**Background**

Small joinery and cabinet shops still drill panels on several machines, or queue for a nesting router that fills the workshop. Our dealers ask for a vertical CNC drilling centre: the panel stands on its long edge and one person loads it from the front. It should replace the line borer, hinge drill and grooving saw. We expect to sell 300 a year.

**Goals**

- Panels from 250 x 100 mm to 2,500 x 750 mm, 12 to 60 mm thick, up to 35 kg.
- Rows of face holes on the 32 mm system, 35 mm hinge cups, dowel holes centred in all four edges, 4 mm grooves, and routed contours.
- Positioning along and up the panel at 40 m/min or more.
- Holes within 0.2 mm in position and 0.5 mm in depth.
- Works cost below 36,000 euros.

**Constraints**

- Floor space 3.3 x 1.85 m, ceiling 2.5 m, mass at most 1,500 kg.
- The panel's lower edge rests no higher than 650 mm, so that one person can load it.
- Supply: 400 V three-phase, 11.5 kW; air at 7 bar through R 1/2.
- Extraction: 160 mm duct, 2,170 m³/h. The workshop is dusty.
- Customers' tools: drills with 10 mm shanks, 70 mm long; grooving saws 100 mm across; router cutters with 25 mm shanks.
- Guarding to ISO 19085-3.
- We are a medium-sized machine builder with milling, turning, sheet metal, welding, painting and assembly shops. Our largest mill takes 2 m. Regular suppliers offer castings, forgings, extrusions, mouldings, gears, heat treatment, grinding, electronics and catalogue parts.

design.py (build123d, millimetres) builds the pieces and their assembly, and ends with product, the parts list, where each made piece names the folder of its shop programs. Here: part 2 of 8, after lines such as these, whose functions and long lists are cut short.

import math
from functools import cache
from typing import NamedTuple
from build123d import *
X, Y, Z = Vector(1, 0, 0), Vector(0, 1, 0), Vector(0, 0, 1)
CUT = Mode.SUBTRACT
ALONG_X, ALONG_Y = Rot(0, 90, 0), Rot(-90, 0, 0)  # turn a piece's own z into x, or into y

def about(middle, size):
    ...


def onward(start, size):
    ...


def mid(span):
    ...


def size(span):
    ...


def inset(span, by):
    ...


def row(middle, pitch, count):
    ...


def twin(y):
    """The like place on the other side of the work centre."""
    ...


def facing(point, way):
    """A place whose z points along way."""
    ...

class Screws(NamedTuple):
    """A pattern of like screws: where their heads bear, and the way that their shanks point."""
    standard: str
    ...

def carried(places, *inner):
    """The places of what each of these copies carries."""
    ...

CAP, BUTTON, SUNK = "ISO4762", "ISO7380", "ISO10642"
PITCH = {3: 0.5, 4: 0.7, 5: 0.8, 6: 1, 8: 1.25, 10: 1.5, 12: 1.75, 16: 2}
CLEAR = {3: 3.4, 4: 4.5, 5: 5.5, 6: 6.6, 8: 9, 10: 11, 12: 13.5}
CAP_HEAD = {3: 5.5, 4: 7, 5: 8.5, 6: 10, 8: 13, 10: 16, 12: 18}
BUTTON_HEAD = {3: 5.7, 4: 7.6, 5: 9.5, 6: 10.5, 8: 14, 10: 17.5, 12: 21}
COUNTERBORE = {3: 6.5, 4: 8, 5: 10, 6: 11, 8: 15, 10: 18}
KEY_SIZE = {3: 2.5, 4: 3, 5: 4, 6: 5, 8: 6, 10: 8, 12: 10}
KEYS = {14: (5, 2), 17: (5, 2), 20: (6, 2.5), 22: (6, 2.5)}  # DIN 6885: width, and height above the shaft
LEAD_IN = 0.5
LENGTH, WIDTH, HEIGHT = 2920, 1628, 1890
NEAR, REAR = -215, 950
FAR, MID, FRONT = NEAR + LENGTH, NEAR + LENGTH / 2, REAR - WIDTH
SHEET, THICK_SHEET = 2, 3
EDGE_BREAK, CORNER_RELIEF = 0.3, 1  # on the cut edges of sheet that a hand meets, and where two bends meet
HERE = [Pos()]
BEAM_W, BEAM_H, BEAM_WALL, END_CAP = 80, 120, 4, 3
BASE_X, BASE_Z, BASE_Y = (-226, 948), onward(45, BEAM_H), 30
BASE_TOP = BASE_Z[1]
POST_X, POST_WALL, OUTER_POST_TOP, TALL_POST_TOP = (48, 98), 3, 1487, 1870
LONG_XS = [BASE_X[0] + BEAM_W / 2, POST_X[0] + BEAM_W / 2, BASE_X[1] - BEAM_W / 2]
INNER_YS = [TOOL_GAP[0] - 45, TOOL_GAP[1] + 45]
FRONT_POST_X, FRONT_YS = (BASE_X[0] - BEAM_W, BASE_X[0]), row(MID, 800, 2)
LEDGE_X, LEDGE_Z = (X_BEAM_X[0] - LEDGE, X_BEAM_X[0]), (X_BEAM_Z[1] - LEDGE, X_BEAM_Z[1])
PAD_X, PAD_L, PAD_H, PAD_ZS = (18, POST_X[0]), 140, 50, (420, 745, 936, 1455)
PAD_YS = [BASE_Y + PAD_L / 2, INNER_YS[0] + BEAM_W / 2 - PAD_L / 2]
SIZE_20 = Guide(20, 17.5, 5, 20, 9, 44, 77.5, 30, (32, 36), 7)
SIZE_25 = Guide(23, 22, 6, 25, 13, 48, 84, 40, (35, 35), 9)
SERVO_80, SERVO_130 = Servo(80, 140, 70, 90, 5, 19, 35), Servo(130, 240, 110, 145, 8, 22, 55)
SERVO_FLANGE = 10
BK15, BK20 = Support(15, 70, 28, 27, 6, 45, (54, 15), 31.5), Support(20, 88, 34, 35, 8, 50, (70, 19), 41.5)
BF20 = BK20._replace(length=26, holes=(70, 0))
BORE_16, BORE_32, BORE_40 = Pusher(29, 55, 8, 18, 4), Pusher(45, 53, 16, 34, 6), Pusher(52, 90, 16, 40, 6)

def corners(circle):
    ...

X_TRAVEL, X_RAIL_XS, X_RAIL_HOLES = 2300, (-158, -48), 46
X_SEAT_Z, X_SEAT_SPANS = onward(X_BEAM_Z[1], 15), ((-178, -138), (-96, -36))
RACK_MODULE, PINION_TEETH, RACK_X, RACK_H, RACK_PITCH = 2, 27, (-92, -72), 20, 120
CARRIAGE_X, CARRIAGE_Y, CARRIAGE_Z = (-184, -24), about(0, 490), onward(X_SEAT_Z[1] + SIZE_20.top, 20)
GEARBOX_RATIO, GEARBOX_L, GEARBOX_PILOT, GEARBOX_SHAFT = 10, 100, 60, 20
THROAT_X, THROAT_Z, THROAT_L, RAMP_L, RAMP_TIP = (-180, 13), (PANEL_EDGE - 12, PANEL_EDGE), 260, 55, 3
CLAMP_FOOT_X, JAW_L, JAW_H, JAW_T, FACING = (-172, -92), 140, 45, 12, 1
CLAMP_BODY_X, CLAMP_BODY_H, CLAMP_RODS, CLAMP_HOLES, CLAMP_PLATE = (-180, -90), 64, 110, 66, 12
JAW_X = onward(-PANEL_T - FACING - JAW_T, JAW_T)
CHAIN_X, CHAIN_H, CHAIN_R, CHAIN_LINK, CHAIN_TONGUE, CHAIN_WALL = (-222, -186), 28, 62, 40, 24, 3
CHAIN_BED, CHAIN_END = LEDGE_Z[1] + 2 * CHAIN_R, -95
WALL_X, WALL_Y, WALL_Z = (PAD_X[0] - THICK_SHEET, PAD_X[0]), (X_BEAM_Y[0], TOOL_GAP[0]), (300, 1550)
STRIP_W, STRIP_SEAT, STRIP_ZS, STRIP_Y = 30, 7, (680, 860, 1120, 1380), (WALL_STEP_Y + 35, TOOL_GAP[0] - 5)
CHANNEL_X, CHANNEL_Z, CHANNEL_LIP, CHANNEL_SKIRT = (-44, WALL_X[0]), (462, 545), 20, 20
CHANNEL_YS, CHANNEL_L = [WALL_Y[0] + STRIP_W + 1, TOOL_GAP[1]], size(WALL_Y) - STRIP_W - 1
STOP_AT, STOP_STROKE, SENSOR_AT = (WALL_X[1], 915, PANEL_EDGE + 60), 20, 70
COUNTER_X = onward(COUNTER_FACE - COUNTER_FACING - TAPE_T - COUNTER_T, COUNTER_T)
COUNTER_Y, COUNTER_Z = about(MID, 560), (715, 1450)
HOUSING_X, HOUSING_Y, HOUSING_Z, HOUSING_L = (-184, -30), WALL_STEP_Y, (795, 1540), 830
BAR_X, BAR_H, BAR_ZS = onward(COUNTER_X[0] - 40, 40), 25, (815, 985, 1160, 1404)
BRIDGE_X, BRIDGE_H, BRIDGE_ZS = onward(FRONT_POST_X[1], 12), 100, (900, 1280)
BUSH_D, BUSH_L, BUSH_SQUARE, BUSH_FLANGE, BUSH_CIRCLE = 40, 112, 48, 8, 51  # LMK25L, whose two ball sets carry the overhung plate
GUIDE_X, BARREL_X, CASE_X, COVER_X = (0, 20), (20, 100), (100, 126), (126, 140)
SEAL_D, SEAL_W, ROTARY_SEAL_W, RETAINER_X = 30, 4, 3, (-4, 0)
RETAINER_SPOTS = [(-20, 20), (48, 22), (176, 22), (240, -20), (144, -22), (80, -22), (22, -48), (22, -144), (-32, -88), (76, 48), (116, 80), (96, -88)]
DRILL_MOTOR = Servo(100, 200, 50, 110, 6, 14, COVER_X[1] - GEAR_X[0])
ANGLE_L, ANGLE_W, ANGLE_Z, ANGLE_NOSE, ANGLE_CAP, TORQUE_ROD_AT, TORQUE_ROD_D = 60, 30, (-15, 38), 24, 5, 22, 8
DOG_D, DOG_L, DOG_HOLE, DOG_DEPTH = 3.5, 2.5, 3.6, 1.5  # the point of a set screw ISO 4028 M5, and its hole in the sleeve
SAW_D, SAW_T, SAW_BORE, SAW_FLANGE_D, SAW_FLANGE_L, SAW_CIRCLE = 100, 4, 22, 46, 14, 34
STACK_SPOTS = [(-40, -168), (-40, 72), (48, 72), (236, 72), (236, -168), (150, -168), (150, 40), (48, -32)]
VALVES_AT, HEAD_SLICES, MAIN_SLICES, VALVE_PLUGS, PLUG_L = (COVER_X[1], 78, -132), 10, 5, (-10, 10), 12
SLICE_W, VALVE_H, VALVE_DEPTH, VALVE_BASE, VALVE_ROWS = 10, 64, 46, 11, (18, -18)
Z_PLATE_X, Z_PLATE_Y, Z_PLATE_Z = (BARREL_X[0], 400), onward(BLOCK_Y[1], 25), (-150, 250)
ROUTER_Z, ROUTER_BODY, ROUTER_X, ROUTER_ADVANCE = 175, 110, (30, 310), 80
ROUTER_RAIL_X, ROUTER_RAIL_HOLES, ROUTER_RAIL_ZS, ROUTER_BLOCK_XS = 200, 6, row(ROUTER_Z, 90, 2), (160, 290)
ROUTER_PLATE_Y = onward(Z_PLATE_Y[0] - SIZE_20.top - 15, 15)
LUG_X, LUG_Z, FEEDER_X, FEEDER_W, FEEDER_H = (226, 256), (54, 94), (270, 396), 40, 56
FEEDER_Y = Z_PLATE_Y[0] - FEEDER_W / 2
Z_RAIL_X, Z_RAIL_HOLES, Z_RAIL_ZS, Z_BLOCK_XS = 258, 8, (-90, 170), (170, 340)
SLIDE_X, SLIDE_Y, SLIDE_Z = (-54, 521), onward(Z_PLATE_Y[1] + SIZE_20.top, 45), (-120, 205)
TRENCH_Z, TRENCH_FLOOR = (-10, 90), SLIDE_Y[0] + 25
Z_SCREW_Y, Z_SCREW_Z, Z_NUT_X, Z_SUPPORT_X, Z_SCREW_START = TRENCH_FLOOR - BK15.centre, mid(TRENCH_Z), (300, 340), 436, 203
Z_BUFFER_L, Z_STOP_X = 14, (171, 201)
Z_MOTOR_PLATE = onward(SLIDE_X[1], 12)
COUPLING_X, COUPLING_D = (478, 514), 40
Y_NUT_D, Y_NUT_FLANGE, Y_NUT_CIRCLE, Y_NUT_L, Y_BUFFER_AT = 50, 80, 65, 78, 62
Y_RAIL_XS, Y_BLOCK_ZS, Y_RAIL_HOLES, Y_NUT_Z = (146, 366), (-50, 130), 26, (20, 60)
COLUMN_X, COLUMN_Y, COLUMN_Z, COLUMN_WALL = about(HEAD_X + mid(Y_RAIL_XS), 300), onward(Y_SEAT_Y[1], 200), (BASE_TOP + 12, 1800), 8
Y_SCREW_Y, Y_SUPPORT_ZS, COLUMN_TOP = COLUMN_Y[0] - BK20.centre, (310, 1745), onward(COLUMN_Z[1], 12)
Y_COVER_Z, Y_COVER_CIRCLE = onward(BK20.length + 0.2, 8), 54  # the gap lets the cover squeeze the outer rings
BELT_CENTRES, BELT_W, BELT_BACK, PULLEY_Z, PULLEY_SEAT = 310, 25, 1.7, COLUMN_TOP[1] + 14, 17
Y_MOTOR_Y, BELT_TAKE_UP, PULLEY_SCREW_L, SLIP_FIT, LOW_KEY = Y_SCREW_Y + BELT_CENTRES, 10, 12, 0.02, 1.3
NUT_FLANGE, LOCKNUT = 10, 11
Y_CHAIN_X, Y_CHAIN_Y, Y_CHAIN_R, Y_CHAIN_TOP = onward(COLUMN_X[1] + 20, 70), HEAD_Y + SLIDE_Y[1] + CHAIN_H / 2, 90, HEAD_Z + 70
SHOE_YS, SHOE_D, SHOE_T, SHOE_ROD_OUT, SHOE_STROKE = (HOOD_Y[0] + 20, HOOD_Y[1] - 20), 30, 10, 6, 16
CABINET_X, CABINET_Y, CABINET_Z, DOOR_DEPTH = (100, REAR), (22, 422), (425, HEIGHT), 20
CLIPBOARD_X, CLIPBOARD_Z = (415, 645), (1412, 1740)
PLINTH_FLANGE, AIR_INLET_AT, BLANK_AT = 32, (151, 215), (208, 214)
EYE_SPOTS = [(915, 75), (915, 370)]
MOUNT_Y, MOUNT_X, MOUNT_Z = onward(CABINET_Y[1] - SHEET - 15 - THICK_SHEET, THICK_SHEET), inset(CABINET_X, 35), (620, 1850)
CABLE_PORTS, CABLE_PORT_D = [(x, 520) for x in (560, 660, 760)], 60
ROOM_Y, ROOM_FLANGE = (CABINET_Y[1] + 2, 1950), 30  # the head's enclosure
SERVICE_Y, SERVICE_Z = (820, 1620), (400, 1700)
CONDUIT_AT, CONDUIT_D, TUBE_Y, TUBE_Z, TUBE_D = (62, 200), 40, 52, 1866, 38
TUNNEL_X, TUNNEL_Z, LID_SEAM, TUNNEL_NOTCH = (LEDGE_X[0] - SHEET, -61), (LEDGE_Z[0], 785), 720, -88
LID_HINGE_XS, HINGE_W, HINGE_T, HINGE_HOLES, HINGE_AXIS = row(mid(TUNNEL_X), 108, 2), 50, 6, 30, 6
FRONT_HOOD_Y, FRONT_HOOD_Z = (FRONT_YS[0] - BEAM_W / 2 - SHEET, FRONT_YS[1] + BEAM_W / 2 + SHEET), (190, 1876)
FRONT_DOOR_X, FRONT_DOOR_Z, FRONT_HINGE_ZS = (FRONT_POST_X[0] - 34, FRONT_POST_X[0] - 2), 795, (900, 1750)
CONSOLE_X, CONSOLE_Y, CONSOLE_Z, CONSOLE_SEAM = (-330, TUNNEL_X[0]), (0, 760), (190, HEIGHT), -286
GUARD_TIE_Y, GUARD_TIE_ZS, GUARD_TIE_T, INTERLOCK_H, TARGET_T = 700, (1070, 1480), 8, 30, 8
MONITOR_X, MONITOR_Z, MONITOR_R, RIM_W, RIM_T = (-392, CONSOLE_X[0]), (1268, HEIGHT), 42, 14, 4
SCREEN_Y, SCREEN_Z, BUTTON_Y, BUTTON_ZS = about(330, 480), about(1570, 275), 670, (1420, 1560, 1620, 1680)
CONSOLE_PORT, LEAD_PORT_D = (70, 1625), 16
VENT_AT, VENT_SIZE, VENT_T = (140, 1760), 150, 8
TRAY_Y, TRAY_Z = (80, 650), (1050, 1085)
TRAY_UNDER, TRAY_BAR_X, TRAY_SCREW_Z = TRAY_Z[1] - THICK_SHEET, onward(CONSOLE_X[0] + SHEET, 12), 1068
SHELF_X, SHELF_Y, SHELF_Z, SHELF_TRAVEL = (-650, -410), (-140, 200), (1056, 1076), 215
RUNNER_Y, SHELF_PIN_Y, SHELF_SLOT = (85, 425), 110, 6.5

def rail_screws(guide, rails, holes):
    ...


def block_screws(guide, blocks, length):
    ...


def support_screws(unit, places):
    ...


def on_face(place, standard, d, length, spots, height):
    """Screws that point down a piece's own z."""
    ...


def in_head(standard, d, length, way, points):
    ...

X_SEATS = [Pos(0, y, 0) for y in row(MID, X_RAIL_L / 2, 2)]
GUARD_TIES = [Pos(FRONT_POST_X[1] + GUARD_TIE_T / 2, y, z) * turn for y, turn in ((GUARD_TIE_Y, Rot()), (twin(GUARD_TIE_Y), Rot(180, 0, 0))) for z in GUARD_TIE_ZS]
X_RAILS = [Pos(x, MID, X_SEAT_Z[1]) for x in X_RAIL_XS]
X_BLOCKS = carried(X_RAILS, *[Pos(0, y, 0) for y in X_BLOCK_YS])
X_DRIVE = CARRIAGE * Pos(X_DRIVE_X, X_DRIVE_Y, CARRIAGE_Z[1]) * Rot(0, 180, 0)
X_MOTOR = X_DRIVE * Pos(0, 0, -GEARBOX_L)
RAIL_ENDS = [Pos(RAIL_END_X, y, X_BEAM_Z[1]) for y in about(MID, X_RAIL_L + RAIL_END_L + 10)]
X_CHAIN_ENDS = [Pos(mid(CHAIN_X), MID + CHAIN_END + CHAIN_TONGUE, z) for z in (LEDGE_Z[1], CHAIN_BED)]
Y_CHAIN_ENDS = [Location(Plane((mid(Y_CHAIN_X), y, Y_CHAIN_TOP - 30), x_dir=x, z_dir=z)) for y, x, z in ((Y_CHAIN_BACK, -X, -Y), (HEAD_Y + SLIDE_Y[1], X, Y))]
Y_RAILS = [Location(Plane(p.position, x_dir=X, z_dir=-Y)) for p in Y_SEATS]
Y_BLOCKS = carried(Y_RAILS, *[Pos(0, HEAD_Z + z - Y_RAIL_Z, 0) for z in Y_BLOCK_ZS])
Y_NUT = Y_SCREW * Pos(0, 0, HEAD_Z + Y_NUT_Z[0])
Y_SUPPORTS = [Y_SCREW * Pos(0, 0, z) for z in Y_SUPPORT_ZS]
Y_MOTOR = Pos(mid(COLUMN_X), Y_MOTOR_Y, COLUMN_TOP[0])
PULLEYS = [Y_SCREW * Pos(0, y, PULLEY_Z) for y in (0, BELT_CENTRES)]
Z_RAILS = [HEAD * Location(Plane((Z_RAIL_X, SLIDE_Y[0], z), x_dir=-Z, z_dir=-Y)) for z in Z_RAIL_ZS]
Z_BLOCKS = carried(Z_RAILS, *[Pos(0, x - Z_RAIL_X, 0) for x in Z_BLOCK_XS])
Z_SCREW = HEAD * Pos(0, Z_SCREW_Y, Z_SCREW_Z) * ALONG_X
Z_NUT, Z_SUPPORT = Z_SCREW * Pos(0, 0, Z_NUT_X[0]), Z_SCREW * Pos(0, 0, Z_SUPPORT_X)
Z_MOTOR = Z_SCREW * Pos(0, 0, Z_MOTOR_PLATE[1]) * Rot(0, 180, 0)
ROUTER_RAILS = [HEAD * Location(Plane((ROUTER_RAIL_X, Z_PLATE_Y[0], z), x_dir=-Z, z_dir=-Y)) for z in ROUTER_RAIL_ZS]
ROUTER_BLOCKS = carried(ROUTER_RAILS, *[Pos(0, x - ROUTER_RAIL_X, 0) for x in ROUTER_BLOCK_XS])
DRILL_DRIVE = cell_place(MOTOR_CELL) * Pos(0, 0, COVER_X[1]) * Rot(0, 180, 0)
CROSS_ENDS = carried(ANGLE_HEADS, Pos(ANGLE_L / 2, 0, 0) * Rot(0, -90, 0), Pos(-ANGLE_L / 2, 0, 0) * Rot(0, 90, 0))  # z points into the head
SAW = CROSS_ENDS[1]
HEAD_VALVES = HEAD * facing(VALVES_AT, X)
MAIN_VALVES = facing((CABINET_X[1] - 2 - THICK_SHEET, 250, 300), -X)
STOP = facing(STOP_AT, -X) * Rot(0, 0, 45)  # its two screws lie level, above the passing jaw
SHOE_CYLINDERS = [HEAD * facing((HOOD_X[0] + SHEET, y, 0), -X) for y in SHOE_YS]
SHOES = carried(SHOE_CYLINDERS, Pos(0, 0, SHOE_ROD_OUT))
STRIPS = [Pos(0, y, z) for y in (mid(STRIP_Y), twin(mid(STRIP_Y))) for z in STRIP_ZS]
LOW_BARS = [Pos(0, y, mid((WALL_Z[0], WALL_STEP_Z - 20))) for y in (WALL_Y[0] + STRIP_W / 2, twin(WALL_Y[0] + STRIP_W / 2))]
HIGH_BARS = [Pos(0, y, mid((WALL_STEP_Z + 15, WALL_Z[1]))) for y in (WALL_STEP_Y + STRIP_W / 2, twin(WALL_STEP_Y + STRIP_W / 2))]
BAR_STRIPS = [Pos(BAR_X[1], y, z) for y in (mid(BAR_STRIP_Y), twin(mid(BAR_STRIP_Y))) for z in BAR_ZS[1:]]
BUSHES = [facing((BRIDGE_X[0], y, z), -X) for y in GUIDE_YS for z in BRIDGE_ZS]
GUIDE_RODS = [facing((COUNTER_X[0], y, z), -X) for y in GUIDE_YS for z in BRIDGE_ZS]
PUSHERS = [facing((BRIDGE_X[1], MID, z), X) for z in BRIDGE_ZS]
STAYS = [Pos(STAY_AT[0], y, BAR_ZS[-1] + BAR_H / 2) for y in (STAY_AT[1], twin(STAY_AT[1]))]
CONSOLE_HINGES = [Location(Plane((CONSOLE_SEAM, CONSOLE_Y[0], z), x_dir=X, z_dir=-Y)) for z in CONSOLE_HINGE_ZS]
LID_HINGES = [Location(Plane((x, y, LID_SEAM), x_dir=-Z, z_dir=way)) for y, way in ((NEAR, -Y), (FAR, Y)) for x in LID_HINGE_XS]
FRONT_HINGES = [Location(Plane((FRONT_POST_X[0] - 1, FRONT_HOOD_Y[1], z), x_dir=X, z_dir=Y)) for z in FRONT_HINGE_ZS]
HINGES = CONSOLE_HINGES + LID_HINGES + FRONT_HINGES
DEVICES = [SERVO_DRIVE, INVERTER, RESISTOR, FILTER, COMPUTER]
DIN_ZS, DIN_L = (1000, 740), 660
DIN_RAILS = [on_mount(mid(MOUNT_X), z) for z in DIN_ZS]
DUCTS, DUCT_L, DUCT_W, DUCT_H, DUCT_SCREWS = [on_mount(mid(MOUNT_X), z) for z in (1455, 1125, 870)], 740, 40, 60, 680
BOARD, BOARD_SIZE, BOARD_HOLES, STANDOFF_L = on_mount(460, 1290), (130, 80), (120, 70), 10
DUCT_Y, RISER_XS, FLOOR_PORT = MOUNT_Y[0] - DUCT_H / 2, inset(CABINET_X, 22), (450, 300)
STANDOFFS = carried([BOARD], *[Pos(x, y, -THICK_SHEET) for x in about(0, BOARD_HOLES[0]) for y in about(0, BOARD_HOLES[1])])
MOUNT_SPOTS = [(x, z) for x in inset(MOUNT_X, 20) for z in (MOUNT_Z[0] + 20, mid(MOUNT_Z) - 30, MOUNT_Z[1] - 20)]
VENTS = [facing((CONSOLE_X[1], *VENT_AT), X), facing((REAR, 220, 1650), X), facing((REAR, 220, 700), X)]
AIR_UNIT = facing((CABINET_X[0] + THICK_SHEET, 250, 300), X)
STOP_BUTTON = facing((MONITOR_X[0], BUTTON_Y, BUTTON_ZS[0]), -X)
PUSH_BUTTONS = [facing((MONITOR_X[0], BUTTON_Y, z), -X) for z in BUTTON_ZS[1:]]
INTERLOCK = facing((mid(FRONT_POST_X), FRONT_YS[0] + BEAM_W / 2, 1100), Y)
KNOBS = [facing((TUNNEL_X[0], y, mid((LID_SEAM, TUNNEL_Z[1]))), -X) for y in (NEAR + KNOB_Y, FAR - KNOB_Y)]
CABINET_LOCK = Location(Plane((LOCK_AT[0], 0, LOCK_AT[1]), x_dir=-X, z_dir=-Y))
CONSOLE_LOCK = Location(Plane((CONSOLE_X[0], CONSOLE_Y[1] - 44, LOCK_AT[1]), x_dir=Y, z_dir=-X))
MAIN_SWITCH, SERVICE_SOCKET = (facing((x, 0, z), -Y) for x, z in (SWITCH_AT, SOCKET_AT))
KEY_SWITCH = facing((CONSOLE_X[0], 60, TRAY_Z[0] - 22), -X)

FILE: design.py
TUBE_SOCKETS = [facing((CONSOLE_X[1], TUBE_Y, TUBE_Z), X), facing((CABINET_X[0], TUBE_Y, TUBE_Z), -X)]
TUBE_SCREWS = [Pos(p.position + Plane(p).z_dir * 15) * ALONG_Y * Pos(0, 0, TUBE_D / 2 + 5) for p in TUBE_SOCKETS]
LEAD_PORTS = [facing((CONSOLE_X[1], *CONSOLE_PORT), X), facing((CONSOLE_X[0], mid(TRAY_Y), TRAY_Z[1] + 30), -X)]
EYES = [Pos(x, y, HEIGHT) for x, y in EYE_SPOTS]

GROMMETS = [facing((x, CABINET_Y[1], z), Y) for x, z in CABLE_PORTS] + [Pos(*FLOOR_PORT, CABINET_Z[0] + THICK_SHEET)]
MAINS_GLAND = facing((REAR, 300, 480), X)
AIR_INLET, CONDUIT_PORT = facing((AIR_INLET_AT[0], BASE_Y, AIR_INLET_AT[1]), -Y), facing((CABINET_X[0], CONDUIT_AT[1], TUBE_Z), -X)
PANEL_DEVICES = [CABINET_LOCK, MAIN_SWITCH, SERVICE_SOCKET, CONSOLE_LOCK, KEY_SWITCH, STOP_BUTTON, *PUSH_BUTTONS]
CABLE_ENTRIES = [*TUBE_SOCKETS, MAINS_GLAND, CONDUIT_PORT]
NUT_H, THREAD_L, CAM_T = 5, 12, 3
PANEL_HOLE, ENTRY_HOLE = 22.5, 32.5  # IEC 60947-5-1, and for M32 entries
LOCK_DEPTHS = (CABINET_Y[0] + SHEET, 56)
LOCK_CAMS = [p * Pos(0, 0, -depth) for p, depth in zip((CABINET_LOCK, CONSOLE_LOCK), LOCK_DEPTHS)]
EARTH_STUDS = [facing((CABLE_PORTS[2][0] + 70, CABINET_Y[1] - SHEET, 520), -Y), facing((REAR - 70, SHEET, 520), Y), Pos(LONG_XS[2], 640, BASE_TOP)]  # cabinet, door, frame
MAGNETS = [facing((mid(CLIPBOARD_X), 0, z), -Y) for z in inset(CLIPBOARD_Z, 40)]
PANEL_SENSOR = facing((WALL_X[1], twin(STOP_AT[1]) + SENSOR_AT, STOP_AT[2]), X)

# ---------------------------------------------------------------- screw patterns, in the machine's frame
# Every screw on the carriage, the Y slide and the head goes in with medium thread lock
X_RAIL_SCREWS = rail_screws(SIZE_20, X_RAILS, X_RAIL_HOLES)
X_BLOCK_SCREWS = block_screws(SIZE_20, X_BLOCKS, 20)
RACK_SCREWS = Screws(CAP, 5, 25, -Z, [(RACK_X[1] - 7, p.position.Y + y, X_SEAT_Z[1] + 14) for p in X_SEATS for y in row(0, RACK_PITCH, 12)])
HUB_SCREW_AT, HUB_SEAT = 14.5, 4
hub_screws = lambda place, *zs: Screws(CAP, 4, 12, Plane(place).y_dir, [(place * Pos(HUB_SCREW_AT, -HUB_SEAT, z)).position for z in zs])
GEARBOX_HUB_SCREW, COUPLING_SCREWS = hub_screws(X_DRIVE, 12 - GEARBOX_L), hub_screws(Z_SCREW, *inset(COUPLING_X, 6))
GEARBOX_SCREWS = on_face(X_DRIVE, CAP, 5, 25, corners(SERVO_80.circle), size(CARRIAGE_Z) - 6)
X_MOTOR_SCREWS = on_face(X_MOTOR * Rot(0, 180, 0), CAP, 5, 20, corners(SERVO_80.circle), SERVO_FLANGE)
RAIL_END_SCREWS = Screws(CAP, 5, 20, -Z, [p.position + (0, y, 12) for p in RAIL_ENDS for y in (-12, 12)])
CLAMP_FOOT_SCREWS = Screws(CAP, 8, 25, Z, [(x, MID + y, CARRIAGE_Z[0] + 9) for x in inset(CLAMP_FOOT_X, 16) for y in (-50, 50)])
CLAMP_SCREWS = Screws(CAP, 8, 80, -Z, [(x, MID + y, THROAT_Z[1] + CLAMP_BODY_H - 12) for x in inset(CLAMP_FOOT_X, 16) for y in about(0, CLAMP_HOLES)])
DATUM_SCREWS = Screws(CAP, 5, 16, Z, [(THROAT_X[1] - 6.5, y, THROAT_Z[0] + 5.5) for y in row(MID, 24, 5)])
JAW_SCREWS = Screws(CAP, 6, 16, -X, [(JAW_X[0] + 5, y, THROAT_Z[1] + 24) for y in row(MID, 48, 2)])
CHAIN_ARM_SCREWS = Screws(BUTTON, 5, 10, -Z, [(x, MID + CHAIN_END + 15, CARRIAGE_Z[1] + THICK_SHEET) for x in (-150, -125)])
chain_screws = lambda end, width, length=10: on_face(end, BUTTON, 5, length, [(x, -CHAIN_TONGUE / 2) for x in about(0, width / 2 - 2)], CHAIN_WALL)
X_CHAIN_SCREWS, Y_CHAIN_SCREWS = [chain_screws(p, size(CHAIN_X), length) for p, length in zip(X_CHAIN_ENDS, (16, 10))], [chain_screws(p, size(Y_CHAIN_X)) for p in Y_CHAIN_ENDS]
Y_RAIL_SCREWS = rail_screws(SIZE_25, Y_RAILS, Y_RAIL_HOLES)
Y_BLOCK_SCREWS = block_screws(SIZE_25, Y_BLOCKS, 45)
Y_FLOATING_SCREWS, Y_SUPPORT_SCREWS = support_screws(BF20, Y_SUPPORTS[:1]), support_screws(BK20, Y_SUPPORTS[1:])
Y_COVER_SCREWS = on_face(Y_SUPPORTS[1], CAP, 4, 16, corners(Y_COVER_CIRCLE), Y_COVER_Z[1])
Y_BRACKET_SCREWS = in_head(CAP, 8, 25, Y, [(mid(Y_RAIL_XS) + x, TRENCH_FLOOR + 9, z) for x in (-40, 40) for z in inset(Y_NUT_Z, 10)])
Y_NUT_SCREWS = on_face(Y_NUT * Rot(0, 180, 0), CAP, 8, 25, corners(Y_NUT_CIRCLE), NUT_FLANGE)
Y_MOTOR_SCREWS = on_face(Y_MOTOR * Rot(0, 180, 0), CAP, 8, 35, corners(SERVO_130.circle), SERVO_FLANGE)
Y_MOTOR_WASHERS = carried([Y_MOTOR], *[Pos(*s, size(COLUMN_TOP)) for s in corners(SERVO_130.circle)])
PULLEY_SCREWS = [p * Pos(key + PULLEY_SCREW_L, 0, BELT_W / 2 + 3) * ALONG_X for p, key in zip(PULLEYS, (PULLEY_SEAT / 2 + LOW_KEY, SERVO_130.shaft / 2 + KEYS[SERVO_130.shaft][1]))]
Z_RAIL_SCREWS = rail_screws(SIZE_20, Z_RAILS, Z_RAIL_HOLES)
Z_BLOCK_SCREWS = block_screws(SIZE_20, Z_BLOCKS, 25)
Z_SUPPORT_SCREWS = support_screws(BK15, [Z_SUPPORT])
Z_STOP_SCREWS = in_head(CAP, 8, 50, Y, [(mid(Z_STOP_X), TRENCH_FLOOR - 37, z) for z in about(Z_SCREW_Z, 44)])
Z_BRACKET_SCREWS = in_head(CAP, 6, 30, Y, [(x, Z_PLATE_Y[0] + 7, Z_SCREW_Z + z) for x in inset(Z_NUT_X, 10) for z in (-29, 29)])
Z_NUT_SCREWS = on_face(Z_NUT * Rot(0, 180, 0), CAP, 5, 20, corners(47), NUT_FLANGE)
Z_PLATE_SCREWS = in_head(CAP, 8, 25, -X, [(Z_MOTOR_PLATE[1], y, z) for y in inset(SLIDE_Y, 12) for z in inset(TRENCH_Z, -16)])
Z_MOTOR_SCREWS = on_face(Z_MOTOR * Rot(0, 180, 0), CAP, 5, 20, corners(SERVO_80.circle), SERVO_FLANGE)
BLOCK_MOUNT_SCREWS = in_head(CAP, 8, 30, -Y, [(x, Z_PLATE_Y[1] - 9, z) for x in inset(BARREL_X, 18) for z in (-130, -45, 40)])
GUIDE_PLATE_SCREWS = in_head(CAP, 6, 25, X, [(GUIDE_X[0] + 7, y, z) for y, z in STACK_SPOTS])
RETAINER_SCREWS = in_head(BUTTON, 4, 12, X, [(RETAINER_X[0], y, z) for y, z in RETAINER_SPOTS])
GEAR_COVER_SCREWS = in_head(CAP, 6, 45, -X, [(COVER_X[1] - 7, y, z) for y, z in STACK_SPOTS])
DRILL_MOTOR_SCREWS = on_face(DRILL_DRIVE * Rot(0, 180, 0), CAP, 6, 20, corners(DRILL_MOTOR.circle), SERVO_FLANGE)
ANGLE_CAP_SPOTS = [(10.5, 10.5), (-10.5, -10.5)]
ANGLE_CAP_SCREWS = carried(CROSS_ENDS, *[Pos(*s, -ANGLE_CAP) * Rot(0, 180, 0) for s in ANGLE_CAP_SPOTS])
SAW_SCREWS = on_face(SAW * Rot(0, 180, 0), SUNK, 4, 10, corners(SAW_CIRCLE), SAW_FLANGE_L + SAW_T)
valve_spots = lambda slices: [(x, 0) for x in about(0, SLICE_W * (slices + 1))]
HEAD_VALVE_SCREWS = on_face(HEAD_VALVES, CAP, 5, 20, valve_spots(HEAD_SLICES), VALVE_BASE)
MAIN_VALVE_SCREWS = on_face(MAIN_VALVES, CAP, 5, 16, valve_spots(MAIN_SLICES), VALVE_BASE)
ROUTER_RAIL_SCREWS = rail_screws(SIZE_20, ROUTER_RAILS, ROUTER_RAIL_HOLES)
ROUTER_BLOCK_SCREWS = block_screws(SIZE_20, ROUTER_BLOCKS, 16)
ROUTER_SCREWS = in_head(CAP, 8, 25, Y, [(x, ROUTER_PLATE_Y[0] - 12, ROUTER_Z + z) for x in (205, 245) for z in (-62, 62)])
LUG_SCREWS = in_head(CAP, 5, 25, Y, [(mid(LUG_X), ROUTER_PLATE_Y[0], z) for z in inset(LUG_Z, 7)])
LUG_ROD_SCREW = in_head(CAP, 8, 35, X, [(LUG_X[0] + 9, FEEDER_Y, mid(LUG_Z))])
FEEDER_SCREWS = in_head(CAP, 5, 45, Y, [(x, Z_PLATE_Y[0] - FEEDER_W + 6, mid(LUG_Z) + z) for x, z in ((FEEDER_X[0] + 12, 20), (FEEDER_X[1] - 30, -20))])
HOOD_SCREWS = in_head(BUTTON, 6, 12, Y, [(SLIDE_X[0] + 20, SLIDE_Y[0] - SHEET, z) for z in (-100, -35, 115, 185)])
STOP_SCREWS = on_face(STOP, BUTTON, 6, 16, [(s, -s) for s in about(0, BORE_32.holes)], THICK_SHEET)
SHOE_CYLINDER_SCREWS = Screws(BUTTON, 4, 10, X, [(c * Pos(s, s, SHEET)).position for c in SHOE_CYLINDERS for s in about(0, BORE_16.holes)])
SHOE_SCREWS = Screws(CAP, 4, 12, X, [(p * Pos(0, 0, SHOE_T / 2)).position for p in SHOES])
Y_CHAIN_ARM_SCREWS = Screws(BUTTON, 6, 12, -X, [(COLUMN_X[1] + THICK_SHEET, Y_CHAIN_Y + 2 * Y_CHAIN_R - 15, z) for z in (Y_CHAIN_TOP - 50, Y_CHAIN_TOP - 10)])

WALL_SCREWS = Screws(BUTTON, 6, 16, X, [(WALL_X[0], f(y), z) for f in (float, twin) for y in (PAD_YS[0] + 58, PAD_YS[1] + 58) for z in PAD_ZS])
GAP_SCREWS = [Screws(BUTTON, 6, 16, way, [(POST_X[0] + 13, y, z) for z in (335, 450)]) for y, way in ((BASE_Y - THICK_SHEET, Y), (twin(BASE_Y - THICK_SHEET), -Y))]
STRIP_SCREWS = Screws(CAP, 5, 16, X, [p.position + (STRIP_SEAT, y, 0) for p in STRIPS for y in row(0, 400, 3)] + [p.position + (STRIP_SEAT, 0, z) for p in LOW_BARS for z in (-170, 170)] + [p.position + (STRIP_SEAT, 0, z) for p in HIGH_BARS for z in row(0, 330, 3)])
CHANNEL_SCREWS = Screws(BUTTON, 6, 12, -X, [(WALL_X[1], y + CHANNEL_L / 2 + d, CHANNEL_Z[0] - 10) for y in CHANNEL_YS for d in (-425, -150, 150, 425)])
BUSH_SCREWS = Screws(CAP, 5, 20, X, [p for b in BUSHES for p in on_face(b, CAP, 5, 20, corners(BUSH_CIRCLE), BUSH_FLANGE).points])
PUSHER_SCREWS = Screws(CAP, 6, 25, X, [p.position + (-size(BRIDGE_X), y, z) for p in PUSHERS for y in about(0, BORE_40.holes) for z in about(0, BORE_40.holes)])
ROD_SCREWS = Screws(CAP, 8, 25, -X, [(COUNTER_X[1] - 9, p.position.Y, p.position.Z) for p in GUIDE_RODS + PUSHERS])
BAR_SCREWS = Screws(CAP, 8, 25, -X, [(COUNTER_X[1] - 9, y, z) for y in inset(COUNTER_Y, 40) for z in BAR_ZS])
BAR_STRIP_SCREWS = Screws(CAP, 5, 25, -X, [p.position + (15, y, 0) for p in BAR_STRIPS for y in row(0, 340, 3)])
HOUSING_SCREWS = [Screws(BUTTON, 6, 16, way, [(mid(BAR_X), y, z) for z in BAR_ZS]) for y, way in ((HOUSING_Y, Y), (twin(HOUSING_Y), -Y))]
STAY_SCREWS = Screws(BUTTON, 6, 12, -Z, [(p.position.X, p.position.Y, HOUSING_Z[1]) for p in STAYS])

GUARD_SCREWS = Screws(BUTTON, 6, 16, X, [(TUNNEL_X[0], y, mid(LEDGE_Z)) for y in (-170, -40, twin(-170), twin(-40), twin(80), twin(680))])
CONSOLE_SCREWS = Screws(BUTTON, 6, 16, X, [(CONSOLE_X[1] - SHEET, y, mid(LEDGE_Z)) for y in (80, 680)])
CONSOLE_TOP_SCREWS = Screws(BUTTON, 5, 8, X, [(CONSOLE_X[1] - SHEET, 200, z) for z in GUARD_TIE_ZS])
HINGE_SPOTS = [(x, y) for x in about(0, HINGE_HOLES) for y in about(0, HINGE_HOLES)]
leaf_spots = lambda hinges, moving: carried(hinges, *[Pos(*s, HINGE_T) for s in HINGE_SPOTS if (s[0] < 0) == moving])
HINGE_SCREWS, POST_HINGE_SCREWS = leaf_spots(HINGES, True) + leaf_spots(CONSOLE_HINGES + LID_HINGES, False), leaf_spots(FRONT_HINGES, False)
HOOD_SIDE_SCREWS = [Screws(BUTTON, 6, 16, way, [(mid(FRONT_POST_X) + 15, y, z) for z in (260, 700, 1200, 1640)]) for y, way in zip(FRONT_HOOD_Y, (Y, -Y))]
APRON_SCREWS = Screws(BUTTON, 6, 16, X, [(FRONT_POST_X[0] - SHEET, y, z) for y in FRONT_YS for z in (300, 660)])
PLINTH_SCREWS = Screws(BUTTON, 6, 16, -Z, [(x, y, BASE_TOP + THICK_SHEET) for x in (CABINET_X[0] + 14, BASE_X[1] - 14) for y in about(mid((BASE_Y + SHEET, CABINET_Y[1])), 180)])
CABINET_SCREWS = Screws(BUTTON, 6, 12, -Z, [(x, y, CABINET_Z[0] + THICK_SHEET) for x in (CABINET_X[0] + 18, BASE_X[1] - 18) for y in about(mid((BASE_Y + SHEET, CABINET_Y[1])), 300)])
MOUNT_SCREWS = Screws(BUTTON, 6, 12, Y, [(x, MOUNT_Y[0], z) for x, z in MOUNT_SPOTS])
DEVICE_SCREWS = Screws(BUTTON, 5, 8, Y, [(p * Pos(0, y, 3)).position for d in DEVICES for p in d.places for y in about(0, d.height + 16)]
                       + [(p * Pos(x, 0, 1)).position for p in DIN_RAILS for x in about(0, DIN_L - 24)] + [(p * Pos(x, 0, 2)).position for p in DUCTS for x in about(0, DUCT_SCREWS)])
BOARD_SCREWS = Screws(BUTTON, 3, 6, Y, [(p * Pos(0, 0, STANDOFF_L + 1.6)).position for p in STANDOFFS])
AIR_UNIT_SCREWS = on_face(AIR_UNIT, BUTTON, 5, 8, [(-45, 0), (45, 0)], 3)
REAR_WALL_SCREWS = Screws(BUTTON, 6, 16, -X, [(REAR, y, BASE_TOP - 30) for y in row(mid(ROOM_Y), 460, 4)])
END_WALL_SCREWS = Screws(BUTTON, 6, 16, -Y, [(x, ROOM_Y[1], BASE_TOP - 30) for x in row(mid(LONG_XS[1:]), 300, 3)])
CORNER_SCREWS = Screws(BUTTON, 5, 8, -Y, [(x, ROOM_Y[1], z) for x in (POST_X[1] + 18, REAR - 18) for z in (300, 1020, 1740)])
INNER_WALL_SCREWS = Screws(BUTTON, 6, 16, -X, [(POST_X[1] + SHEET, y, z) for y in INNER_YS for z in (300, 1050, 1800)])
ROOF_SCREWS = Screws(BUTTON, 5, 8, -Z, [(x, y, HEIGHT) for x in (POST_X[1] + 18, REAR - 18) for y in (ROOM_Y[0] + 80, 980, 1510, ROOM_Y[1] - 80)])
SERVICE_SCREWS = Screws(BUTTON, 5, 8, -X, [(REAR + SHEET, y, z) for y in inset(SERVICE_Y, -15) for z in (SERVICE_Z[0], mid(SERVICE_Z), SERVICE_Z[1])])
TRAY_SCREWS = Screws(BUTTON, 5, 20, -X, [(TRAY_BAR_X[1], y, TRAY_SCREW_Z) for y in row(mid(TRAY_Y), 170, 4)])
SHELF_STOP = Screws(BUTTON, 4, 10, -X, [(SHELF_X[1] + SHEET + 2.5, SHELF_PIN_Y, SHELF_Z[0] + 8)])
SHELL_SCREWS = Screws(BUTTON, 5, 8, -X, [(CONSOLE_X[0] + SHEET, y, z) for y in row(mid(CONSOLE_Y), 320, 3) for z in inset(MONITOR_Z, 20)])
SCREEN_SCREWS = Screws(BUTTON, 4, 10, X, [(MONITOR_X[0], y, z) for y in inset(SCREEN_Y, -10) for z in inset(SCREEN_Z, -10)])
HANDLE_SCREWS = Screws(BUTTON, 6, 12, -X, [(FRONT_DOOR_X[0] + SHEET, FRONT_YS[0], z) for z in about(1150, 150)])
INTERLOCK_SCREWS = on_face(INTERLOCK, CAP, 5, 45, [(0, -40), (0, 40)], INTERLOCK_H)
VENT_SPOTS = [(x, y) for x in about(0, VENT_SIZE - 14) for y in about(0, VENT_SIZE - 14)]
VENT_SCREWS = [on_face(p, BUTTON, 4, 12, VENT_SPOTS, VENT_T) for p in VENTS]
TIE_SCREWS = Screws(BUTTON, 6, 12, X, [(TUNNEL_X[0] - SHEET * (p.position.Y < MID), p.position.Y, p.position.Z) for p in GUARD_TIES])
TARGET_SCREWS = Screws(BUTTON, 5, 10, X, [(FRONT_DOOR_X[0], INTERLOCK.position.Y + 15, z) for z in about(INTERLOCK.position.Z, 80)])
SENSOR_SCREWS = on_face(PANEL_SENSOR, CAP, 3, 16, [(0, -12), (0, 12)], 13)

# ---------------------------------------------------------------- nuts in sheet and tube, by size and by the copy that holds them
CLINCH_SIZES = {4: (5.4, 7.9, 2), 5: (6.4, 8.7, 2), 6: (8.7, 11, 4)}  # hole, body, height
RIVET_SIZES = {5: (7, 12), 6: (9, 14)}  # hole, length
under = lambda places, grip=SHEET: carried(places, Pos(0, 0, -grip))  # flush in the wall under a screwed piece
behind = lambda places, grip=2 * SHEET: carried(under(places, grip), Rot(180, 0, 0))  # on the sheet's far face
side_of = lambda places, far: [p for p in places if (p.position.Y > MID) == far]
leaf_nuts = lambda hinges, moving: behind(leaf_spots(hinges, moving), HINGE_T + SHEET)
post_nuts = lambda far: under(HOOD_SIDE_SCREWS[far].places + side_of(APRON_SCREWS.places, far))
CLINCHED = {
    4: {"Console box-1": behind(VENT_SCREWS[0].places, VENT_T + SHEET), "Cabinet shell-1": behind(VENT_SCREWS[1].places + VENT_SCREWS[2].places, VENT_T + SHEET), "Shelf runner-2": under(SHELF_STOP.places, 2)},
    5: {"Rear wall-1": behind(SERVICE_SCREWS.places + CORNER_SCREWS.places[3:] + ROOF_SCREWS.places[4:]),
        "Outfeed inner wall-1": behind(ROOF_SCREWS.places[:2]), "Infeed inner wall-1": behind(ROOF_SCREWS.places[2:4] + CORNER_SCREWS.places[:3]),
        "Outfeed guard-1": leaf_nuts(LID_HINGES[:2], False) + behind(CONSOLE_TOP_SCREWS.places), "Infeed guard-1": leaf_nuts(LID_HINGES[2:], False),
        "Tunnel lid-1": leaf_nuts(LID_HINGES[:2], True) + behind(KNOBS[:1], SHEET), "Tunnel lid-2": leaf_nuts(LID_HINGES[2:], True) + behind(KNOBS[1:], SHEET),
        "Front door-1": leaf_nuts(FRONT_HINGES, True), "Console box-1": leaf_nuts(CONSOLE_HINGES, False), "Console door-1": leaf_nuts(CONSOLE_HINGES, True),
        "Monitor shell-1": behind(SHELL_SCREWS.places), "Keyboard tray-1": behind(TRAY_SCREWS.places, size(TRAY_BAR_X) + SHEET + THICK_SHEET),
        **{f"Back wall-{far + 1}": behind(side_of(STRIP_SCREWS.places, far), WALL_X[1] - STRIP_SEAT) for far in (0, 1)},
        "Chain arm-1": behind(X_CHAIN_SCREWS[1].places, CHAIN_WALL + THICK_SHEET), "Y chain arm-1": behind(Y_CHAIN_SCREWS[0].places, CHAIN_WALL + THICK_SHEET),
        "Plinth side-1": behind(AIR_UNIT_SCREWS.places, 2 * THICK_SHEET), "Plinth side-2": behind(MAIN_VALVE_SCREWS.places, VALVE_BASE + THICK_SHEET),
        "Mounting plate-1": behind([Pos(0, MOUNT_Y[0] - p.position.Y, 0) * p for p in DEVICE_SCREWS.places], THICK_SHEET)},
    6: {**{f"Roller channel-{far + 1}": behind(side_of(CHANNEL_SCREWS.places, far), 2 * THICK_SHEET) for far in (0, 1)},
        "Plinth side-1": behind(CABINET_SCREWS.places[:2], 2 * THICK_SHEET), "Plinth side-2": behind(CABINET_SCREWS.places[2:], 2 * THICK_SHEET)}}
RIVETED = {
    5: {"Ledge-1": under(X_CHAIN_SCREWS[0].places, CHAIN_WALL), "Lock post-1": under(INTERLOCK_SCREWS.places, INTERLOCK_H), "Hinge post-1": under(POST_HINGE_SCREWS, HINGE_T + SHEET)},
    6: {"Long beam-2": under(PLINTH_SCREWS.places[:2], THICK_SHEET), "Long beam-3": under(PLINTH_SCREWS.places[2:], THICK_SHEET) + under(REAR_WALL_SCREWS.places),
        "Cross beam-3": under(END_WALL_SCREWS.places), "Ledge-1": under(GUARD_SCREWS.places) + under(CONSOLE_SCREWS.places, 2 * SHEET), "Lock post-1": post_nuts(0), "Hinge post-1": post_nuts(1),
        **{f"Outer post-{far + 1}": under(GAP_SCREWS[far].places, THICK_SHEET) for far in (0, 1)}, **{f"Inner post-{far + 1}": under(side_of(INNER_WALL_SCREWS.places, far)) for far in (0, 1)}}}
all_of = lambda held: [place for places in held.values() for place in places]

# ---------------------------------------------------------------- features
SKETCH_PLANE = {"x": Plane.YZ, "y": Plane.XZ, "z": Plane.XY}


def lengthen(sketch, along, span, mode=Mode.ADD):
    """Extrudes a sketch drawn in (y, z), (x, z) or (x, y) over a span of the third axis."""
    way = {"x": X, "y": Y, "z": Z}[along]
    extrude(Pos(way * span[0]) * (SKETCH_PLANE[along] * sketch), amount=size(span), dir=way, mode=mode)


def outline(points, r=0):
    """A polygon. A third number at a corner is its radius; r is the radius of the others."""
    with BuildSketch() as sketch:
        Polygon(*[p[:2] for p in points], align=None)
        for p in points:
            if radius := p[2] if len(p) > 2 else r:
                fillet(sketch.vertices().sort_by_distance((*p[:2], 0))[0], radius)
    return sketch.sketch


def oblong(u, v, r=0):
    with BuildSketch() as sketch:
        with Locations((mid(u), mid(v))):
            RectangleRounded(size(u), size(v), r) if r else Rectangle(size(u), size(v))
    return sketch.sketch


def slots(spots, length, width, turn=0):
    with BuildSketch() as sketch:
        with Locations(*spots):
            SlotOverall(length, width, rotation=turn)
    return sketch.sketch


def prism(points, along, span, r=0, mode=Mode.ADD):
    lengthen(outline(points, r), along, span, mode)


def block(x, y, z, r=0, along="z", mode=Mode.ADD):
    """A box over a span of each axis; r rounds the edges that run along one of them."""
    u, v, span = {"x": (y, z, x), "y": (x, z, y), "z": (x, y, z)}[along]
    lengthen(oblong(u, v, r), along, span, mode)


def disc(d, z, at=(0, 0), mode=Mode.ADD):
    with Locations((*at, mid(z))):
        Cylinder(d / 2, size(z), mode=mode)


def pegs(points, way, d, length, mode=Mode.ADD):
    with Locations(*[facing(p, way) for p in points]):
        Cylinder(d / 2, length, align=(Align.CENTER, Align.CENTER, Align.MIN), mode=mode)


def bores(points, way, d, depth):
    pegs(points, way, d, depth, CUT)


def lead_ins(points, way, d, by=LEAD_IN):
    with Locations(*[facing(p, way) for p in points]):
        Cone(d / 2 + by, d / 2, by, align=(Align.CENTER, Align.CENTER, Align.MIN), mode=CUT)


def turned(*profile, mode=Mode.ADD):
    """Revolves (diameter, z) corners about z."""
    revolve(Plane.XZ * outline([(d / 2, z) for d, z in profile]), Axis.Z, mode=mode)


def hexagon(flats, z, mode=Mode.ADD):
    with BuildSketch() as sketch:
        RegularPolygon(flats / 2, 6, major_radius=False)
    lengthen(sketch.sketch, "z", z, mode)


def tube(u, v, wall, along, span):
    """Rectangular hollow section to EN 10219."""
    lengthen(oblong(u, v, 2 * wall), along, span)
    lengthen(oblong(inset(u, wall), inset(v, wall), wall), along, span, CUT)


def fold(path, along, span, t=SHEET):
    """Sheet that follows a path on its left side, bent at each corner; a third number is that bend's inside radius."""
    points = [Vector(*p[:2]) for p in path]
    ways = [(b - a).normalized() for a, b in zip(points, points[1:])]
    left = [Z.cross(w) * t for w in ways]
    near, far = [(*path[0][:2], 0)], [(*tuple(points[0] + left[0])[:2], 0)]
    for k in range(1, len(path) - 1):
        r = path[k][2] if len(path[k]) > 2 else t
        radii = (r + t, r) if ways[k - 1].cross(ways[k]).Z > 0 else (r, r + t)
        near.append((*path[k][:2], radii[0]))
        far.append((*tuple(points[k] + left[k - 1] + left[k])[:2], radii[1]))
    prism(near + [(*path[-1][:2], 0), (*tuple(points[-1] + left[-1])[:2], 0)] + far[::-1], along, span)


def flanged(across, face, lip, ends=(True, True)):
    """The path of a sheet that lies at face over a span, with flanges that reach to lip; its outside is the path."""
    path = [(across[0], lip)] * ends[0] + [(across[0], face), (across[1], face)] + [(across[1], lip)] * ends[1]
    return path if lip > face else path[::-1]


def swapped(path):
    return [(v, u) for u, v in path[::-1]]


RELIEF = 2 * SHEET


def pan(x, y, z, normal, side, ends=(True, True, True, True), t=SHEET):
    """A tray with open corners. Its floor lies at one side (0 or 1) of the normal's span; ends says which flanges it has."""
    spans = dict(x=x, y=y, z=z)
    face, lip = spans[normal][side], spans[normal][1 - side]
    a, b = (k for k in "xyz" if k != normal)
    for across, along, mine, others in ((a, b, ends[:2], ends[2:]), (b, a, ends[2:], ends[:2])):
        short = lambda span, has: (span[0] + (2 * t + CORNER_RELIEF) * has[0], span[1] - (2 * t + CORNER_RELIEF) * has[1])
        path = flanged(spans[across], face, lip, mine)
        fold(path if across < normal else swapped(path), along, short(spans[along], others), t)


def cut_edges(sheet, t=SHEET):
    """The square edges of a sheet's outline and windows, each with its skin and its cut face."""
    beside = {}
    for face in sheet.faces():
        is_cut = 2 * face.area <= t * sum(edge.length for edge in face.edges())
        for edge in face.edges():
            beside.setdefault(edge, {})[is_cut] = face
    square = lambda edge, a, b: abs(a.normal_at(edge @ 0.5).dot(b.normal_at(edge @ 0.5))) < 0.1
    return {edge: (faces[False], faces[True]) for edge, faces in beside.items() if len(faces) == 2 and not edge.is_closed and square(edge, *faces.values())}


def break_edges(part, by, t=SHEET, where=lambda middle: True):
    """Chamfers a sheet's cut edges; by = 0 leaves them as the laser cuts them."""
    if by:
        chamfer([edge for edge in cut_edges(part.part, t) if where(edge @ 0.5)], by)

def seen_from(screws, places):
    """Where screws stand for each copy of a piece, in the piece's own frame. Like copies get like holes."""
    spots = screws.places if isinstance(screws, Screws) else screws
    found = {tuple(round(v, 2) for v in (*p.position, *Plane(p).z_dir)): p for p in (place.inverse() * s for place in places for s in spots)}
    return list(found.values())


def sink(spots, d, z):
    with Locations(*[p * Pos(0, 0, mid(z)) for p in spots]):
        Cylinder(d / 2, size(z), mode=CUT)


def clearance(screws, places=HERE, sunk=0):
    """Clearance holes; sunk is the depth of the counterbore above the head's seat."""
    spots = seen_from(screws, places)
    sink(spots, CLEAR[screws.d], (-screws.length - 4, 0))
    if sunk:
        sink(spots, COUNTERBORE[screws.d], (0, sunk))


def countersinks(spots, d, length):
    sink(spots, CLEAR[d], (-length, 0))
    with Locations(*spots):
        Cone(d / 2, 1.12 * d, 0.62 * d, align=(Align.CENTER, Align.CENTER, Align.MAX), mode=CUT)


def blind_threads(spots, d, length):
    """Threads that run two pitches past the screw's tip, in a tap drill's hole that is three pitches deeper."""
    end, core = length + 2 * PITCH[d], d - PITCH[d]
    sink(spots, d, (-end, 0))
    sink(spots, round(core, 1), (-end - 3 * PITCH[d], 0))


def threads(screws, places=HERE, through=0):
    """Tapped holes: blind, or through walls that end no more than through past the screw's tip."""
    spots = seen_from(screws, places)
    sink(spots, screws.d, (-screws.length - through, 0)) if through else blind_threads(spots, screws.d, screws.length)


def nut_holes(name, places=HERE):
    """Holes for the clinch and rivet nuts of a piece's copies."""
    spots = lambda held: seen_from([place.inverse() * nut for k, place in enumerate(places, 1) for nut in held.get(f"{name}-{k}", [])], HERE)
    for d, held in CLINCHED.items():
        if found := spots(held):
            sink(found, CLINCH_SIZES[d][0], (-THICK_SHEET, 0))
    for d, held in RIVETED.items():
        if found := spots(held):
            sink(found, RIVET_SIZES[d][0], (-2 * BEAM_WALL, 0))
            for p in found:
                lead_ins([p.position], -Plane(p).z_dir, RIVET_SIZES[d][0])


def clamping_hub(z):
    """Slits a hub of 40 over a span, for an M4 screw across the slit."""
    block((0, 20), about(0, 1), z, mode=CUT)
    spot = [(HUB_SCREW_AT, -HUB_SEAT, mid(z))]
    bores(spot, -Y, COUNTERBORE[4], 20)
    bores(spot, Y, CLEAR[4], HUB_SEAT)
    bores(spot, Y, 4, 20)


def gear_outline(module, teeth, backlash, height=1):
    """Involute teeth of 20 degrees, one of them on +x."""
    pitch = module * teeth / 2
    base, root, tip = pitch * math.cos(math.radians(20)), pitch - 1.25 * module * height, pitch + module * height
    involute = lambda r: math.tan(a := math.acos(min(base / r, 1))) - a
    half = lambda r: (math.pi * module / 2 - backlash) / (2 * pitch) + involute(pitch) - involute(r)
    polar = lambda r, a: (r * math.cos(a), r * math.sin(a))
    radii = (root, (root + tip) / 2, tip)  # the hob leaves a small radius in each root
    with BuildSketch() as sketch:
        with BuildLine():
            for k in range(teeth):
                a, b = 2 * math.pi * k / teeth, 2 * math.pi * (k + 1) / teeth
                ThreePointArc(*[polar(r, a - half(r)) for r in radii])
                ThreePointArc(*[polar(tip, a + s * half(tip)) for s in (-1, 0, 1)])
                ThreePointArc(*[polar(r, a + half(r)) for r in radii[::-1]])
                Line(polar(root, a + half(root)), polar(root, b - half(root)))
        make_face()
    return sketch.sketch


def key(d, z):
    block((0, d / 2 + KEYS[d][1]), about(0, KEYS[d][0]), z)


def keyway(d):
    return {"type": "keyway", "w": KEYS[d][0], "to": d / 2 + KEYS[d][1] + 0.3}


def keyed_bore(d, z):
    disc(d, z, mode=CUT)
    block((0, keyway(d)["to"]), about(0, keyway(d)["w"]), z, mode=CUT)


# ---------------------------------------------------------------- standard parts
@cache
def make_screw(standard, d, length):
    tip = [(0, -length), (0.78 * d, -length), (d, 0.11 * d - length)]
    top = {CAP: d, BUTTON: 0.55 * d, SUNK: 0}[standard]
    head = {CAP: [(d, 0), (CAP_HEAD[d], 0), (CAP_HEAD[d], 0.9 * d), (CAP_HEAD[d] - 0.16 * d, d)],
            BUTTON: [(d, 0), (BUTTON_HEAD[d], 0), (BUTTON_HEAD[d], 0.1 * d), (1.45 * d, 0.36 * d), (0.8 * d, top)],
            SUNK: [(d, -0.62 * d), (2.24 * d, 0)]}[standard]
    with BuildPart() as part:
        turned(*tip, *head, (0, top))
        hexagon(KEY_SIZE[d] * (1 if standard == CAP else 0.75), (top - 0.4 * d, top), CUT)
    return part.part


def make_set_screw(d, length):
    with BuildPart() as part:
        turned((0, -length), (0.76 * d, -length), (d, 0.12 * d - length), (d, 0), (0, 0))
        hexagon(d / 2, (-0.4 * d, 0), CUT)
    return part.part


def make_dog_screw(d, length):
    with BuildPart() as part:
        add(make_set_screw(d, length - DOG_L))
        disc(DOG_D, onward(-length, DOG_L))
    return part.part


def make_nut(d, flats, height):
    with BuildPart() as part:
        hexagon(flats, (0, height))
        turned((d, 0), (flats, 0), (1.16 * flats, 0.1 * height), (1.16 * flats, 0.9 * height), (flats, height), (d, height), mode=Mode.INTERSECT)
    return part.part
